Can you design us a desk organizer tray for belts? People who buy good belts roll them up and drop them in a drawer, where they spring open and the buckles scratch each other. I want a tray that keeps five rolled belts apart and shows the buckles to someone standing in front of it, so they can choose without unrolling anything. It will live in a dry bedroom, on a desk or dressing table or inside a drawer. It can't be bigger than 330 x 200 mm, or 110 mm high with the belts in it.

Plan for belts up to 1.2 m long, 40 mm wide and 4 mm thick, with buckles up to 50 mm across, at 350 g each. You should be able to pinch one coil and lift it out, and the buckles mustn't slide out when a drawer is jerked open. Empty, it should weigh under 800 g. Lifted full by its sides, the floor shouldn't sag more than 1 mm. Someone will lean a palm on the inside (say 100 N) or shove a partition sideways (50 N), and nothing may crack or come loose. It mustn't rock on a flat table. Whatever touches a polished buckle has to be soft, and I don't want to see screws or bare structure. It should look like a proper piece of leather goods.

We'd sell about 2,000 a year in several colours. A small leather-goods workshop will make them in batches of one or two hundred, mostly by hand, and they can't take on moulds.

# The design

**How a belt wants to lie**

A belt 1.2 m long and 4 mm thick rolls to a tight coil of √(4 × 1200 × 4/π) = 78 mm, and then springs open. Laid flat, five such coils in a row need 390 mm, and I have 330. In two rows they fit, but two coils, the walls and a partition use about 174 of the 200 mm depth and leave 26 mm for a 50 mm buckle. So the coils stand upright, side by side, and each takes only its strap's width.

I make the slots 54 mm wide, which gives a 40 mm strap 7 mm a side. With dividers 4 mm thick the pitch is 58 mm, so 50 mm buckles also lie side by side with 8 mm between them, as long as the straps sit centred. Two neighbours that each drift 7 mm towards the other use up 14 mm, and on a plain ramp their buckles touch, so the ramp's suede stands up between them. Five slots, four dividers and two finished walls of 7 mm make 270 + 16 + 14 = 300 mm.

A slot is 93 mm long, so the coil can relax by 15 mm before it meets a stop. A 93 mm coil is widest 46.5 mm above the floor, so the strips at both ends of the slots are 51 mm high and catch it there. The dividers are 50 mm high, which leaves 28 mm of the tight 78 mm coil to pinch. The floor is 5 mm above the table, so the largest coil tops out at 98 mm. The back wall, at 100 mm, covers it.

**Showing the buckles and keeping them in**

A level shelf in front of the slots would turn the buckles to the ceiling, and the front wall would have to stand above it to hold them. I use a ramp instead. It falls from the top of the cross wall, in front of the slots, to the floor behind the front wall. Over the 65 mm that is left there, this comes to 38 degrees. The front rim is 46 mm high, 10 mm below the crest and about 38 mm above the ramp's surface at its foot. A sliding buckle therefore stops against the front wall. The price is that the wall hides the foot of the ramp, and more of it from a low viewpoint.

In line with each divider, the ramp's suede is pinched up into a tuck 10 mm high and glued shut. A 4 mm strap turned round a buckle's bar is 8 mm thick, and the tuck stands 2 mm above that. It is 1 mm thick and leaves each buckle 57 mm, or 55.5 mm beside the side walls. If a buckle leans on it, two layers of suede still lie between that buckle and the next. Its ends are cut back, so it clears the front wall. A stiff rib of 3 mm board, glued on edge, would not survive a push of 50 N: 50 × 10/(76.5 × 3²/6) = 4.4 MPa would pull on the ramp's face, where thin MDF splits at about 1. The tuck folds over instead, and pulls along its glue.

The side rims slope between the two heights at about 18 degrees, with 5 mm level at each end so that the cover can lap flat on the corners.

**A board box under a skin**

Moulds are out. Solid wood moves with the seasons and would work against thin glued skins. MDF stays flat, gives a smooth ground and comes in even sheets, and a dry bedroom suits it.

The walls are 4 mm. That allows rebates 1.5 mm deep for the base and the corners, with a 2.5 mm lip outside them. All rebates run out at the edges, so the router leaves no round corner to clear.

The base and all inner boards are 3 mm. Lifted full, the base carries 14 N of coils and less than 7 N of buckles, its own weight, the floor and the insert. As a strip 171 mm wide held only along its long edges, it sags 14 × 60.5 × (3 × 171² − 4 × 60.5²)/(48 × 2700 × 661) = 0.72 mm under the coils, which bear on a line up to 60.5 mm from the back wall, and up to 0.26 mm more under the rest. A 2 mm base would sag more than three times as much. Going the other way, doubling all the 3 mm boards would add about 290 g and break the weight limit.

**The partitions**

Partitions stuck to the lining one by one would hang on the nap of the fabric. I make a grid instead: a rear strip and a cross wall, cut alike, halved over four dividers and glued board to board. The notches are 3.4 mm wide for 3 mm board, with a chamfered mouth. A cross slot at the end keeps the cutter's radius off the seat.

Each divider runs on through the cross wall as a wedge under the ramp. Two separate end wedges support the ramp's ends and tie the cross wall to the sides. Without them, the last 54 mm of the cross wall would stand out from the outermost divider, with only the nap of the floor's suede to hold its foot. If that let go, a 50 N push on its end would give 50 × 54/(25.5 × 3²/6) = 71 MPa above the notch, where thin MDF is good for about 23.

The ramp spans 55 mm between wedges. A palm of 100 N gives 100 × 55/4 = 1,375 N·mm, or 11.8 MPa over its 77.5 mm width.

**Cover and lining**

The cover must go round four walls in one piece, nearly a metre long. Hide varies in thickness and rarely gives a straight band like that in repeatable colours. I choose 0.5 mm PU leather, bought with a crocodile grain already embossed, so the shop needs no embossing plate. The band turns 12 mm over the rim and 15 mm under the base. Its ends lap 10 mm at the front left corner, in a shallow recess in the front wall.

Inside, the lining is 0.5 mm polyester suede. The wall liners are 1 mm cards wrapped in suede and glued over the leather's turned edges, so nobody can pick those loose. Card fillers level the ground between the turned edges. An underside sheet closes the bottom in the same way.

**Making it at 2,000 a year**

Base and ramp are plain rectangles, sawn from sheet. The other boards are routed. Cards, fillers and the underside have plain outlines that repeat, so they suit steel-rule dies, and the floor suede shares the floor card's die. Most of the folded suede skins have mitred corners or slits. A laser cuts all the folded ones and seals the polyester's edges. It also cuts the wrap. Nothing is bought as a unit, only sheet, roll goods, glue and dye.

**Order of assembly**

1. Glue back, front and sides round the base. Sand the joints and ease the edges. Dye the corners to match the leather.
2. Wrap the walls and turn the leather over the rim and under the base. Add the base filler and underside sheet.
3. Cover the cards, strips, dividers and ramp on the bench. The ramp's suede has its tucks glued shut first.
4. Glue in the floor pad, the wall fillers, the side liners, then the back and front liners.
5. Join the grid, lower it in and glue it down. Add the end wedges, then the ramp.

The room between the side liners is 286 mm. The strips and the ramp have boards 284.6 mm long, so they go in when sheets run thick. Their suede is 285.6 mm long and closes the joint. The ramp's is cut 80 mm longer, for its four tucks, and notched there so that its turn-ins lie flat.

**Check against the brief**

- Size: met. 300 x 180 x 100 mm, and the largest coil stays below the back rim.
- Five belts, 40 mm straps, 50 mm buckles: met. They fit, with 54 mm slots at 58 mm pitch, and the tucks on the ramp leave each buckle at least 55.5 mm and keep suede between neighbours. The tucks are still to be tried with five 50 mm buckles and the 50 N push.
- Lifting out a coil: met for a 1.2 m belt in the three middle slots, with about 28 mm to grip above the dividers. To be tested with shorter or thinner belts, and in the outer two slots, where the side wall rises beside the coil and a 40 mm strap leaves 14 mm for a finger.
- Buckles visible: in part. From 60 degrees up, the front wall hides about 16 mm of a 50 mm buckle that has slid down to it, and more from lower down. If the buyer can't choose by the rest, that wall must be lower.
- Buckles kept in: met by about 38 mm of front wall above the ramp's foot.
- Weight under 800 g: about 0.7 kg, but not yet shown. The MDF is 650 cm³, or 490 g at 750 kg/m³, and card, skins and leather add roughly 220 g. At 850, which thin MDF can reach, only 30 g is left for glue, so the sheet's density must be fixed first.
- Sag under 1 mm: met. The strip sum gives 0.98 mm, but the short edges are held too, and a plate 1.7 times as long as wide then sags about a third less, 0.7 mm.
- Palm, 100 N: met in the ramp board at its widest span, with 11.8 MPa against about 23. The glued seats are to be tested.
- Partition push, 50 N: missed at the ends of the cross wall, elsewhere to be tested. The end wedges are glued to the suede of the cross wall and the sides, not to bare board, and a push on the cross wall towards the back pulls on that bond. At its top this comes to 50 × 50/47.6² = 1.1 MPa, and thin MDF splits at about 1. The wedges must be thicker and glued to bare board, which is still to be drawn.
- No rocking: flat by design, to be tested on samples, since it depends on a square glue-up.
- Soft contact: met. The inside is lined with suede, and the rims above it are PU leather.
- No screws or bare structure: no screws, and met on bare structure with the dye, which the model doesn't show. The folds leave hairline slits and a pinhole at the corners, with MDF behind them, so the board there is dyed to match the leather before wrapping. That costs a dye for each colour, and a trial must still show that the glue holds on it.
- Volume and workshop: no moulds, and the wrapping is hand work. Not shown for 2,000 a year: the hours per tray are to be timed, and the workshop asked whether it has a router and a laser.
- Look of leather goods: for the buyer to judge on a sample in each colour.

design.py (build123d, millimetres) builds the pieces and their assembly, and ends with product, the parts list, where each made piece names the folder of its shop programs.

FILE: design.py
"""Five-slot belt tray: an MDF box, wrapped in crocodile-grain PU leather and lined with suede."""
from functools import cache
from math import atan, copysign, cos, dist, pi, radians, sin, tan
from random import Random

from build123d import *

# Outside: the depth runs along x from the back to the front, the length along y
LENGTH = 300
DEPTH = 180
BACK_HEIGHT = 100
FRONT_HEIGHT = 46
KNEE = 5  # level at each end of a side's rim

# Inside
SLOTS = 5
SLOT_LENGTH = 93
RAIL_HEIGHT = 51  # rear strip and cross wall, above the floor
DIVIDER_HEIGHT = 50
RAMP_WIDTH = 77.5  # down to the floor behind the front wall
RAMP_ANGLE = 38
TUCK = 10  # height of the ramp's suede where it is pinched up between two buckles
LINER_DROP = 1  # liners below the rim

# Stock
WALL = 4  # MDF inside the walls
BOARD = 3  # MDF inside base, rails, dividers and ramp
CARD = 1  # card inside and behind the liners
THIN_CARD = 0.5  # card on and under the base
SKIN = 0.5  # leather and suede
FOLD = 0.5  # inside radius of every fold round a board; the boards' edges are sanded to it but drawn sharp

# Joints and turn-ins
REBATE = 1.5  # depth of the rebates for base, back and front
NOTCH = 25  # rails and dividers seat on each other at this height
CROSSCUT = 3  # slot across a notch's end, which leaves its seat flat
LEAD_IN = 2.5  # chamfer at a notch's mouth
TOE = 4  # blunt end of the wedges under the ramp
PLAY = 0.4  # round the base, at the ends of the insert's suede, and in a notch
PAD_PLAY = 0.8  # liners and floor pad are this much shorter than their room
CORE_PLAY = 1.4  # and the boards of rails and ramp this much, for thick stock and glue
LAP = 10  # the wrap's first end lies this far on the front wall, under its last
GLUE = 0.03  # between leather and leather
POST = 1.5  # the wrap stands full height this far round each corner, where a hand would pleat it
SLIT = 0.2  # between that post and the fold beside it
RIM_TURN = 12  # leather turned inside the walls
BASE_TURN = 15  # and under the base
LINING_TURN = 10  # suede turned behind a card
LINING_MITRE = 15  # cut back at each end of that turn-in
RAMP_TURN = 15  # suede turned under the ramp
TURN_GAP = 2  # between a turn-in and the filler or seat beside it
RELIEF = 0.5  # a liner's fold stops this short of a corner
UNDER_MARGIN = 3  # underside sheet in from the edge, and its corner radius

# Crocodile grain: the leather is bought with it, embossed on the roll
REPEAT = 94  # of the pattern along the roll
COLUMNS = 5, 16, 28, 40, 53, 66, 78, 89  # middles of the scales in it
SHIELD_COLUMNS = 0, 9, 18, 29, 41, 53, 65, 76, 85  # the same where a band of shield-shaped scales squeezes in
SHIELD_ROWS = range(2, 6)
SCALE_HEIGHT = 8
WANDER = 1.5  # how far a scale strays from its row
CREASE_WIDTH = 0.6
CREASE_DEPTH = 0.1
RIDGE = 2  # width of the faint step beside each front corner; it is a shallow crease

# The bare box
BOX_Z = 2 * SKIN
BOX_LENGTH, BOX_DEPTH = LENGTH - 2 * SKIN, DEPTH - 2 * SKIN
BOX_BACK, BOX_FRONT = BACK_HEIGHT - SKIN - BOX_Z, FRONT_HEIGHT - SKIN - BOX_Z
LIP = WALL - REBATE
LAP_ROOM = SKIN + GLUE  # the sides' rims and the front left corner are set back so far for the laps
WALL_LENGTH = BOX_LENGTH - 2 * LIP  # back and front close on the sides' rebates
BASE_LENGTH, BASE_DEPTH = WALL_LENGTH - PLAY, BOX_DEPTH - 2 * LIP - PLAY
RIM_RUN = BOX_DEPTH - 2 * KNEE  # the sloping part of a side
RIM_SLOPE = atan((BOX_BACK - BOX_FRONT) / RIM_RUN)

# Covered thicknesses, and the room that they leave
RIM, COVERED, PAD = WALL + 2 * SKIN, BOARD + 2 * SKIN, CARD + 2 * SKIN
ROUND = FOLD + SKIN  # outside radius of a fold
FOLD_LENGTH = pi / 2 * (FOLD + SKIN / 2)
RIM_FLAT = WALL - 2 * FOLD
OPEN_LENGTH, OPEN_DEPTH = BOX_LENGTH - 2 * (WALL + SKIN), BOX_DEPTH - 2 * (WALL + SKIN)  # between the turn-ins
IN_LENGTH, IN_DEPTH = OPEN_LENGTH - 2 * PAD, OPEN_DEPTH - 2 * PAD  # between the liners
FLOOR_Z = BOX_Z + BOARD + THIN_CARD + SKIN
RAIL_LENGTH = IN_LENGTH - CORE_PLAY
SUEDE_LENGTH = IN_LENGTH - PLAY  # runs on past the ends of rails and ramp, and closes their joints
PAD_LENGTH, PAD_DEPTH = IN_LENGTH - PAD_PLAY - 2 * ROUND, OPEN_DEPTH - PAD_PLAY - 2 * ROUND
PAD_FOOT = FLOOR_Z - BOX_Z + ROUND
RAILS = [COVERED / 2 - IN_DEPTH / 2 + i * (SLOT_LENGTH + COVERED) for i in range(2)]
DIVIDERS = [(i - SLOTS / 2) * (IN_LENGTH + COVERED) / SLOTS for i in range(1, SLOTS)]

# The ramp leans on the cross wall, with its foot on the floor
SLOPE = radians(RAMP_ANGLE)
RAMP_FLAT = RAMP_WIDTH - 2 * FOLD
RAMP_HEAD = RAILS[1] + COVERED / 2
RAMP_FOOT = RAMP_HEAD + ROUND + RAMP_FLAT * cos(SLOPE)
RAMP_TIP = RAMP_FOOT - ROUND * tan(SLOPE / 2)  # where the plane of its turn-ins meets the floor
RAMP_SEAT = RAMP_FLAT - 2 * (RAMP_TURN + TURN_GAP)  # its bare board between them
RAMP = Pos(RAMP_FOOT, ROUND) * Rot(Z=-RAMP_ANGLE) * Pos(-RAMP_FLAT / 2, -FOLD)  # the middle of that seat, seen from the side

# The outer face of each wall: y up, z into the tray
BACK = Plane((-BOX_DEPTH / 2, 0, BOX_Z), x_dir=(0, 1, 0), z_dir=(1, 0, 0))
FRONT = Plane((BOX_DEPTH / 2, 0, BOX_Z), x_dir=(0, -1, 0), z_dir=(-1, 0, 0))
LEFT = Plane((0, -BOX_LENGTH / 2, BOX_Z), x_dir=(-1, 0, 0), z_dir=(0, 1, 0))
RIGHT = Plane((0, BOX_LENGTH / 2, BOX_Z), x_dir=(1, 0, 0), z_dir=(0, -1, 0))


# Outlines run clockwise from the lower left corner.
def oblong(width, bottom, top, x=0):
    return [(x - width / 2, bottom), (x - width / 2, top), (x + width / 2, top), (x + width / 2, bottom)]


def side(width, bottom, drop):
    """A side, whose top runs drop below the box's rim: sloping, and level beside the back and front walls."""
    end, knee = width / 2, min(width, RIM_RUN) / 2
    middle, rise = (BOX_BACK + BOX_FRONT) / 2 - drop, knee * tan(RIM_SLOPE)
    high, low = middle + rise, middle - rise
    return list(dict.fromkeys([(-end, bottom), (-end, high), (-knee, high), (knee, low), (end, low), (end, bottom)]))


def under_base(inset):
    return oblong(BOX_DEPTH - 2 * inset, inset - BOX_LENGTH / 2, BOX_LENGTH / 2 - inset)


def wedge(x):
    """What carries the ramp, from x to its blunt toe, with a seat that rises between the turn-ins to the bare board."""
    toe = RAMP_TIP - TOE / tan(SLOPE)
    seat = [tuple((RAMP * Pos(point)).position)[:2] for point in oblong(RAMP_SEAT, -SKIN, 0)]
    return [(x, 0), (x, (RAMP_TIP - x) * tan(SLOPE)), *seat, (toe, TOE), (toe, 0)]


def mirrored(outline):
    return [(-x, y) for x, y in reversed(outline)]


def edges_of(outline):
    return zip(outline, outline[1:] + outline[:1])


BACK_PAD = oblong(PAD_LENGTH, PAD_FOOT, BOX_BACK - FOLD - LINER_DROP)
FRONT_PAD = oblong(PAD_LENGTH, PAD_FOOT, BOX_FRONT - FOLD - LINER_DROP)
SIDE_PAD = side(PAD_DEPTH, PAD_FOOT, FOLD + LINER_DROP)
FLOOR_PAD = oblong(OPEN_LENGTH - PAD_PLAY, (PAD_PLAY - OPEN_DEPTH) / 2, (OPEN_DEPTH - PAD_PLAY) / 2)
FILLER_INSET, FILLER_DROP = LINING_TURN + TURN_GAP, RIM_TURN + TURN_GAP
SIDE_FACE = side(BOX_DEPTH - 2 * FOLD, FOLD, FOLD + LAP_ROOM)
FACES = [  # the flats of the wrap, from its seam round the box
    (LEFT, mirrored(SIDE_FACE)),
    (BACK, oblong(BOX_LENGTH - 2 * FOLD, FOLD, BOX_BACK - FOLD)),
    (RIGHT, SIDE_FACE),
    (FRONT, oblong(BOX_LENGTH - 2 * FOLD, FOLD, BOX_FRONT - FOLD)),
]


# Features. A skin lies under its plane, and folds up round the board that lies on that plane.
def flat(plane, outline, thickness=-SKIN, mode=Mode.ADD):
    with BuildSketch(plane) as face:
        Polygon(*outline, align=None)
    extrude(face.sketch, amount=thickness, dir=plane.z_dir, mode=mode)


def hinge(plane, edge):
    a, b = (plane.from_local_coords(point) for point in edge)
    return Plane((a + b) / 2, x_dir=b - a, z_dir=plane.z_dir)


def folded(plane, edge, angle=90):
    return Plane(hinge(plane, edge).location * Pos(Z=FOLD) * Rot(X=angle) * Pos(Z=-FOLD))


def flap(plane, edge, reach, short=0, mitre=0, angle=90):
    """Folds an edge up, less short at each end, into a flap. Gives the flap's plane and far edge, for the next fold."""
    x, root, beyond = dist(*edge) / 2 - short, hinge(plane, edge), folded(plane, edge, angle)
    with BuildSketch(Plane(root.origin, x_dir=root.x_dir, z_dir=root.y_dir)) as section:
        Rectangle(2 * x, SKIN, align=(Align.CENTER, Align.MIN))
    revolve(section.sketch, Axis(root.origin + FOLD * plane.z_dir, root.x_dir), angle)
    outline = [(-x, 0), (mitre - x, reach), (x - mitre, reach), (x, 0)]
    if reach:
        flat(beyond, outline)
    return beyond, outline[1:3]


def rim_edge(face):
    middle = len(face) // 2
    return face[middle - 1:middle + 1]


def notch(x, mouth):
    """One half of a halving joint, from its mouth to its seat."""
    width = BOARD + PLAY
    with Locations((x, (mouth + NOTCH) / 2)):
        Rectangle(width, abs(mouth - NOTCH), mode=Mode.SUBTRACT)
    with Locations((x, NOTCH + copysign(CROSSCUT / 2, mouth - NOTCH))):
        SlotCenterToCenter(width, CROSSCUT, mode=Mode.SUBTRACT)
    with Locations((x, mouth)):
        RegularPolygon(width / 2 + LEAD_IN, 4, mode=Mode.SUBTRACT)


def one_scale(middle, middles):
    """What lies nearer to this middle than to any other, less half a crease."""
    outline = [middle + Vector(corner) for corner in oblong(2 * SCALE_HEIGHT, -SCALE_HEIGHT, SCALE_HEIGHT)]
    for way in [other - middle for other in middles if 0 < (other - middle).length < 3 * SCALE_HEIGHT]:
        corners = [(p, (p - middle).dot(way.normalized()) - (way.length - CREASE_WIDTH) / 2) for p in outline]
        outline = []
        for (a, a_over), (b, b_over) in edges_of(corners):
            if a_over <= 0:
                outline.append(a)
            if a_over * b_over < 0:
                outline.append(a + (b - a) * a_over / (a_over - b_over))
    return Face(Wire.make_polygon([a for a, b in edges_of(outline) if (b - a).length > CREASE_WIDTH / 2]))


@cache
def grain():
    """The scales over the largest wall and its rim."""
    dice, middles = Random(1), []
    stray = lambda: dice.uniform(-WANDER, WANDER)
    for row in range(-1, BACK_HEIGHT // SCALE_HEIGHT + 2):
        y = (row + 0.5) * SCALE_HEIGHT + stray()
        middles += [Vector(x + stray() / 2, y + stray()) for x in (SHIELD_COLUMNS if row in SHIELD_ROWS else COLUMNS)]
    around = [middle + Vector(i * REPEAT, 0) for i in (-1, 0, 1) for middle in middles]
    scales = [one_scale(middle, around) for middle in middles]
    return [Pos(X=i * REPEAT) * face for i in range(-2, 2) for face in scales]


def creases(plane, outline, place=Location()):
    """The valleys between the scales in one flat."""
    with BuildPart() as valleys:
        with BuildSketch(plane.offset(-SKIN)):
            Polygon(*outline, align=None)
            add([place * face for face in grain()], mode=Mode.SUBTRACT)
        extrude(amount=CREASE_DEPTH, dir=plane.z_dir)
    return valleys.part


def rim_creases(plane, face):
    edge = rim_edge(face)
    over_rim = Pos(Y=-FOLD_LENGTH) * hinge(Plane.XY, edge).location.inverse()
    return creases(folded(plane, edge), oblong(dist(*edge) - 2 * RIM, 0, RIM_FLAT), over_rim)


# The box: glued MDF under the cover
def make_base():
    with BuildPart() as base:
        with BuildSketch():
            Rectangle(BASE_LENGTH, BASE_DEPTH)
        extrude(amount=BOARD)
    return base.part


def make_back_wall(height=BOX_BACK):
    with BuildPart() as wall:
        flat(Plane.XY, oblong(WALL_LENGTH, 0, height), WALL)
        flat(Plane.XY.offset(LIP), oblong(WALL_LENGTH, 0, BOARD), REBATE, Mode.SUBTRACT)
    return wall.part


def make_front_wall():
    with BuildPart() as wall:
        add(make_back_wall(BOX_FRONT))
        flat(Plane.XY, oblong(2 * (LAP + TURN_GAP), 0, BOX_FRONT, BOX_LENGTH / 2), LAP_ROOM, Mode.SUBTRACT)
    return wall.part


def make_right_wall():
    with BuildPart() as wall:
        flat(Plane.XY, side(BOX_DEPTH, 0, LAP_ROOM), WALL)
        flat(Plane.XY.offset(LIP), oblong(BOX_DEPTH, 0, BOARD), REBATE, Mode.SUBTRACT)
        for end in (-1, 1):
            flat(Plane.XY.offset(LIP), oblong(WALL, 0, BOX_BACK, end * (BOX_DEPTH - WALL) / 2), REBATE, Mode.SUBTRACT)
    return wall.part


def make_left_wall():
    with BuildPart() as wall:
        mirror(make_right_wall(), about=Plane.YZ)
        flat(Plane.XY, oblong(2 * LAP_ROOM, 0, BOX_FRONT, -BOX_DEPTH / 2), WALL, Mode.SUBTRACT)
    return wall.part


# The cover
def turn_over(plane, edge, end):
    """Folds a flap between two corner posts, and widens it to cap them. Its end is measured in from the box's corner."""
    beyond, _ = flap(plane, edge, 0, POST + SLIT - FOLD)
    half = [(dist(*edge) / 2 + FOLD - x, y - FOLD) for x, y in [(POST + SLIT, FOLD), (POST, FOLD), (POST, 0), *end]]
    flat(beyond, half + mirrored(half))
    return beyond


def long_rim(plane, face):
    """The flap over back or front, which laps over the sides' flaps at both corners."""
    ear, x = KNEE + ROUND * (1 if plane == BACK else -sin(RIM_SLOPE)), BOX_LENGTH / 2 - WALL
    rim = turn_over(plane, rim_edge(face), [(0, 0), (0, ear), (WALL - SLIT, ear), (WALL - SLIT, WALL - FOLD)])
    flap(rim, ((-x, RIM_FLAT), (x, RIM_FLAT)), RIM_TURN - FOLD)


def side_rim(plane, face):
    """The flap over a side's slope, whose turn-in runs into both inside corners, and one over each level end."""
    reach, tuck = RIM_TURN * cos(RIM_SLOPE) - FOLD, LIP - FOLD - GLUE
    lean = reach * tan(RIM_SLOPE if plane == RIGHT else -RIM_SLOPE)
    inside, (_, (x, _)) = flap(*flap(plane, rim_edge(face), RIM_FLAT), 0)
    x += KNEE - WALL - SKIN - SLIT
    flat(inside, [(-x, 0), (lean - x, reach), (lean + x, reach), (x, 0)])
    for end, (_, y) in ((-1, face[1]), (1, face[4])):
        taper = tan(RIM_SLOPE) if y < BOX_FRONT else 0  # in the flat, the slope's flap leans over the front one
        edge = sorted([(end * (RIM_RUN / 2 + SLIT + taper * FOLD_LENGTH), y), (end * (BOX_DEPTH / 2 - POST - SLIT), y)])
        flap(plane, edge, tuck, mitre=taper * tuck)


def make_wrap():
    """One band round the walls, turned over the rim and under the base, and lapped on the front left corner."""
    valleys = [cut(plane, face) for plane, face in FACES for cut in (creases, rim_creases)]
    with BuildPart() as wrap:
        for plane, face in FACES:
            flat(plane, face)
            for x, y in (face[1], face[-2]):  # the corner posts
                top = (BOX_BACK if y > BOX_FRONT else BOX_FRONT) - GLUE
                flat(plane, oblong(POST - FOLD, GLUE, top, x - copysign(POST - FOLD, x) / 2))
            if plane != FRONT:
                flap(plane, ((x, top), (x, GLUE)), 0)  # round the corner to the next wall
            turn_over(plane, (face[-1], face[0]), [(GLUE, 0), (GLUE + BASE_TURN, BASE_TURN)])
            (long_rim if plane in (BACK, FRONT) else side_rim)(plane, face)
        seam, top = LAP_ROOM + FOLD - BOX_DEPTH / 2, BOX_FRONT - GLUE
        flat(LEFT, oblong(2 * LAP_ROOM, GLUE, top, seam - LAP_ROOM), mode=Mode.SUBTRACT)
        flap(LEFT, ((seam, GLUE), (seam, top)), LAP - FOLD, mitre=LAP)  # the first end comes round the corner
        flat(FRONT, oblong(FOLD, GLUE, top, (BOX_LENGTH - FOLD) / 2))  # the last end covers it, up to the corner
        for end in (-1, 1):
            ridge = oblong(RIDGE, FOLD, BOX_FRONT - FOLD, end * (BOX_LENGTH / 2 - LAP - RIDGE / 2))
            flat(FRONT.offset(-SKIN), ridge, CREASE_DEPTH, Mode.SUBTRACT)
            # The line of the mitre on each front corner is a crease in the upper flap
            with Locations(Pos((BOX_DEPTH - WALL) / 2, end * (BOX_LENGTH - WALL) / 2, FRONT_HEIGHT) * Rot(Z=45 * end)):
                Box(2 * WALL, CREASE_WIDTH, 2 * CREASE_DEPTH, mode=Mode.SUBTRACT)
        add(valleys, mode=Mode.SUBTRACT)
    return wrap.part


def make_underside():
    # Glued over the lower turn-ins
    with BuildPart() as sheet:
        with BuildSketch():
            RectangleRounded(LENGTH - 2 * UNDER_MARGIN, DEPTH - 2 * UNDER_MARGIN, UNDER_MARGIN)
        extrude(amount=SKIN)
    return sheet.part


# The liners: suede folded round a card. The floor pad's cut edges lie under them.
def card(outline, thickness=CARD):
    with BuildPart() as board:
        flat(Plane.XY, outline, thickness)
    return board.part


def lining(outline):
    with BuildPart() as skin:
        flat(Plane.XY, outline)
        for edge in edges_of(outline):
            flap(Plane.XY, edge, LINING_TURN, RELIEF, LINING_MITRE, 180)
    return skin.part


def make_back_card():
    return card(BACK_PAD)


def make_front_card():
    return card(FRONT_PAD)


def make_side_card():
    return card(SIDE_PAD)


def make_floor_card():
    return card(FLOOR_PAD, THIN_CARD)


def make_back_lining():
    return lining(BACK_PAD)


def make_front_lining():
    return lining(FRONT_PAD)


def make_left_lining():
    return lining(SIDE_PAD)


def make_right_lining():
    return lining(mirrored(SIDE_PAD))


def make_floor_lining():
    return card(FLOOR_PAD, SKIN)


# Fillers level the boards between the turn-ins, so that liners and underside are pasted on solid ground
def make_back_filler(height=BOX_BACK):
    return card(oblong(PAD_LENGTH - 2 * FILLER_INSET, PAD_FOOT + FILLER_INSET, height - FILLER_DROP))


def make_front_filler():
    return make_back_filler(BOX_FRONT)


def make_side_filler():
    return card(side(PAD_DEPTH - 2 * FILLER_INSET, PAD_FOOT + FILLER_INSET, FILLER_DROP))


def make_base_filler():
    return card(under_base(BASE_TURN + TURN_GAP), THIN_CARD)


# The insert: two like rails (rear strip and cross wall) halved over four dividers, and the ramp on its wedges
def make_rail_core():
    with BuildPart() as rail:
        with BuildSketch():
            Rectangle(RAIL_LENGTH, RAIL_HEIGHT - SKIN, align=(Align.CENTER, Align.MIN))
            for y in DIVIDERS:
                notch(y, 0)
        extrude(amount=BOARD)
    return rail.part


def make_divider_core():
    # Runs on through the cross wall as a wedge that carries the ramp
    heel, height = RAILS[0] - BOARD / 2, DIVIDER_HEIGHT - SKIN
    with BuildPart() as divider:
        with BuildSketch():
            Polygon((heel, 0), *wedge(RAILS[1])[:0:-1], (RAILS[1], height), (heel, height), align=None)
            for x in RAILS:
                notch(x, height)
        extrude(amount=BOARD)
    return divider.part


def make_end_wedge():
    # Carries an end of the ramp, and ties that end of the cross wall to the side
    with BuildPart() as support:
        flat(Plane.XY, [(x - RAMP_HEAD, y) for x, y in wedge(RAMP_HEAD)], BOARD)
    return support.part


def saddle(length, height):
    """Suede folded over a board's top and down both faces; its cut edges lie against floor, rails and liners."""
    face = oblong(length, 0, height - ROUND)
    flat(Plane.XY, face)
    flap(*flap(Plane.XY, face[1:3], BOARD - 2 * FOLD), height - ROUND)


def make_divider_lining():
    with BuildPart() as skin:
        saddle(SLOT_LENGTH - PLAY, DIVIDER_HEIGHT)
    return skin.part


def make_rail_lining():
    with BuildPart() as skin:
        saddle(SUEDE_LENGTH, RAIL_HEIGHT)
        for y in DIVIDERS:  # slits, so that the joints are glued board to board
            flat(Plane.XY.offset(-SKIN), oblong(BOARD + PLAY, 0, DIVIDER_HEIGHT - LEAD_IN, y), COVERED, Mode.SUBTRACT)
    return skin.part


def make_ramp_core():
    with BuildPart() as ramp:
        with BuildSketch():
            Rectangle(RAIL_LENGTH, RAMP_WIDTH)
        extrude(amount=BOARD)
    return ramp.part


def make_ramp_lining():
    face = oblong(SUEDE_LENGTH, -RAMP_FLAT / 2, RAMP_FLAT / 2)
    end, back = RAMP_FLAT / 2, TUCK * tan(SLOPE)  # cut back so far, a tuck ends upright behind the front wall
    tuck = [(-end, -SKIN), (back - end, -SKIN - TUCK), (end - back, -SKIN - TUCK), (end, -SKIN)]
    with BuildPart() as skin:
        flat(Plane.XY, face)
        for edge in (face[1:3], (face[3], face[0])):
            flap(*flap(Plane.XY, edge, BOARD - 2 * FOLD), RAMP_TURN)
        for y in DIVIDERS:  # two layers of the same suede, glued shut, keep the buckles apart
            flat(Plane.YZ.offset(y - SKIN), tuck, 2 * SKIN)
    return skin.part


if __name__ == "__main__":
    lengthwise, face_up = Rot(Z=90), Rot(Z=90) * Rot(X=180)
    liner = Pos(Z=RIM + CARD) * Rot(Y=180)
    rails = [Pos(x - BOARD / 2, 0, FLOOR_Z) * Plane.YZ.location for x in RAILS]
    dividers = [Pos(0, y + BOARD / 2, FLOOR_Z) * Plane.XZ.location for y in DIVIDERS]
    ends = [Pos(RAMP_HEAD, (end * (IN_LENGTH - BOARD) + BOARD) / 2, FLOOR_Z) * Plane.XZ.location for end in (-1, 1)]
    ramp = Pos(Z=FLOOR_Z) * Rot(X=90) * RAMP * Rot(X=-90) * Pos(Z=BOARD) * face_up

    assembly = Compound(children=[
        Pos(Z=BOX_Z) * lengthwise * make_base(),  # Base-1
        BACK.location * make_back_wall(),  # Back wall-1
        FRONT.location * make_front_wall(),  # Front wall-1
        LEFT.location * make_left_wall(),  # Left wall-1
        RIGHT.location * make_right_wall(),  # Right wall-1
        Location() * make_wrap(),  # Wrap-1
        Pos(Z=SKIN) * make_base_filler(),  # Base filler-1
        lengthwise * make_underside(),  # Underside-1
        LEFT.location * Pos(Z=RIM) * Rot(Y=180) * make_side_filler(),  # Side filler-1
        RIGHT.location * Pos(Z=WALL) * make_side_filler(),  # Side filler-2
        BACK.location * Pos(Z=WALL) * make_back_filler(),  # Back filler-1
        FRONT.location * Pos(Z=WALL) * make_front_filler(),  # Front filler-1
        LEFT.location * liner * make_side_card(),  # Side card-1
        LEFT.location * liner * make_left_lining(),  # Left lining-1
        RIGHT.location * Pos(Z=RIM) * make_side_card(),  # Side card-2
        RIGHT.location * liner * make_right_lining(),  # Right lining-1
        BACK.location * liner * make_back_card(),  # Back card-1
        BACK.location * liner * make_back_lining(),  # Back lining-1
        FRONT.location * liner * make_front_card(),  # Front card-1
        FRONT.location * liner * make_front_lining(),  # Front lining-1
        Pos(Z=BOX_Z + BOARD) * lengthwise * make_floor_card(),  # Floor card-1
        Pos(Z=FLOOR_Z - SKIN) * lengthwise * make_floor_lining(),  # Floor lining-1
        *[place * make_rail_core() for place in rails],  # Rail core
        *[place * make_rail_lining() for place in rails],  # Rail lining
        *[place * make_divider_core() for place in dividers],  # Divider core
        *[place * Pos(X=sum(RAILS) / 2) * make_divider_lining() for place in dividers],  # Divider lining
        *[place * make_end_wedge() for place in ends],  # End wedge
        ramp * make_ramp_core(),  # Ramp core-1
        ramp * make_ramp_lining(),  # Ramp lining-1
    ])

    kinds = {
        ("MDF", "MDF"): ["Base", "Back wall", "Front wall", "Left wall", "Right wall", "Rail core", "Divider core", "End wedge", "Ramp core"],
        ("leather", "#683a2e leather"): ["Wrap", "Underside"],  # PU leather on a cloth backing
        ("card", "#e6e3cd card"): ["Side card", "Back card", "Front card", "Floor card", "Side filler", "Back filler", "Front filler", "Base filler"],
        # Polyester microfibre suede
        ("fabric", "#dcd9b9 fabric"): [f"{name} lining" for name in ("Left", "Right", "Back", "Front", "Floor", "Rail", "Divider", "Ramp")],
    }
    walls = {"Left wall-1": LEFT, "Right wall-1": RIGHT, "Back wall-1": BACK, "Front wall-1": FRONT}
    flanks, long_walls = list(walls)[:2], list(walls)[2:]
    fillers = ["Side filler-1", "Side filler-2", "Back filler-1", "Front filler-1"]
    liners = {"left liner": ("Side card-1", "Left lining-1"), "right liner": ("Side card-2", "Right lining-1"),
              "back liner": ("Back card-1", "Back lining-1"), "front liner": ("Front card-1", "Front lining-1")}
    slots = range(1, SLOTS)
    laid = {"floor pad": ("Floor card-1", "Floor lining-1"),
            "rear strip": ("Rail core-1", "Rail lining-1"), "cross wall": ("Rail core-2", "Rail lining-2"),
            **{f"divider {i}": (f"Divider core-{i}", f"Divider lining-{i}") for i in slots}}
    covered = {**liners, **laid, "ramp": ("Ramp core-1", "Ramp lining-1")}
    glued = [
        *[(end, flank) for end in long_walls for flank in flanks],
        *[pair for wall, filler, (core, skin) in zip(walls, fillers, liners.values())
          for pair in ((wall, "Base-1"), (wall, "Wrap-1"), (wall, filler), (filler, core), (skin, "Wrap-1"))],
        *[(layer, other) for layer in ("Wrap-1", "Base filler-1") for other in ("Base-1", "Underside-1")],
        ("Floor card-1", "Base-1"),
        *covered.values(),
        *[(f"Divider core-{i}", other) for i in slots
          for other in ("Rail core-1", "Rail core-2", "Floor lining-1", "Ramp core-1", "Ramp lining-1")],
        *[(f"End wedge-{i}", other) for i, flank in ((1, "Left lining-1"), (2, "Right lining-1"))
          for other in (flank, "Rail lining-2", "Floor lining-1", "Ramp core-1", "Ramp lining-1")],
        ("Rail lining-1", "Back lining-1"), ("Rail core-1", "Floor lining-1"), ("Rail core-2", "Floor lining-1"),
    ]
    from_above, from_below = ({"from": [0, 0, way], "travel": BACK_HEIGHT} for way in (1, -1))
    pasted = [{"path": [list(RIM * plane.z_dir), [0, 0, BACK_HEIGHT]]} for plane in walls.values()]  # lowered, then pressed on
    wrapped = {"in_place": "wound"}  # glued on flat, then folded round the board's edges by hand

    product = {
        "name": "Five-slot belt tray",
        "yearly": 2000,
        "pieces": {name: {"folder": name.lower().replace(" ", "_"), "material": material, "finish": finish}
                   for (material, finish), names in kinds.items() for name in names},
        "bodies": {"tray": []},
        "joins": [[a, b, "glue"] for a, b in glued],
        "order": [
            {"put": ["Base-1"]},
            *[{"put": [wall], "from": list(-walls[wall].z_dir), "travel": 20} for wall in long_walls + flanks],
            {"put": ["Wrap-1"], **wrapped},
            {"put": ["Base filler-1"], **from_below},
            {"put": ["Underside-1"], **from_below},
            *[{"group": name, "steps": [{"put": [core]}, {"put": [skin], **(from_above if name in laid else wrapped)}]}
              for name, (core, skin) in covered.items()],
            {"put": ["@floor pad"], **from_above},
            *[{"put": [filler], **way} for filler, way in zip(fillers, pasted)],
            *[{"put": [f"@{name}"], **way} for name, way in zip(liners, pasted)],
            {"group": "grid", "steps": [
                {"put": ["@rear strip"]},
                *[{"put": [f"@divider {i}"], **from_below} for i in slots],
                {"put": ["@cross wall"], **from_above}]},
            {"put": ["@grid"], **from_above},
            {"put": ["End wedge-1", "End wedge-2"], **from_above},
            {"put": ["@ramp"], **from_above},
        ],
        "carries": [{"on": ["Floor lining-1"], "newtons": 14}, {"on": ["Ramp lining-1"], "newtons": 3}],  # five belts and their buckles
        "spec": {"size": [DEPTH, LENGTH, BACK_HEIGHT], "grams": 715, "loads": [  # a hand leans on the ramp, a finger pushes a partition
            {"on": "Ramp core-1", "newtons": 100, "way": [0, 0, -1],
             "at": [(RAMP_HEAD + RAMP_FOOT) / 2, (DIVIDERS[-1] + IN_LENGTH / 2) / 2, FLOOR_Z + RAIL_HEIGHT / 2]},
            {"on": "Rail core-2", "newtons": 50, "way": [-1, 0, 0],
             "at": [RAILS[1], (DIVIDERS[-1] + IN_LENGTH / 2) / 2, FLOOR_Z + RAIL_HEIGHT - ROUND]},
            {"on": "Divider core-2", "newtons": 50, "way": [0, 1, 0],
             "at": [sum(RAILS) / 2, DIVIDERS[1], FLOOR_Z + DIVIDER_HEIGHT - ROUND]}]},
    }
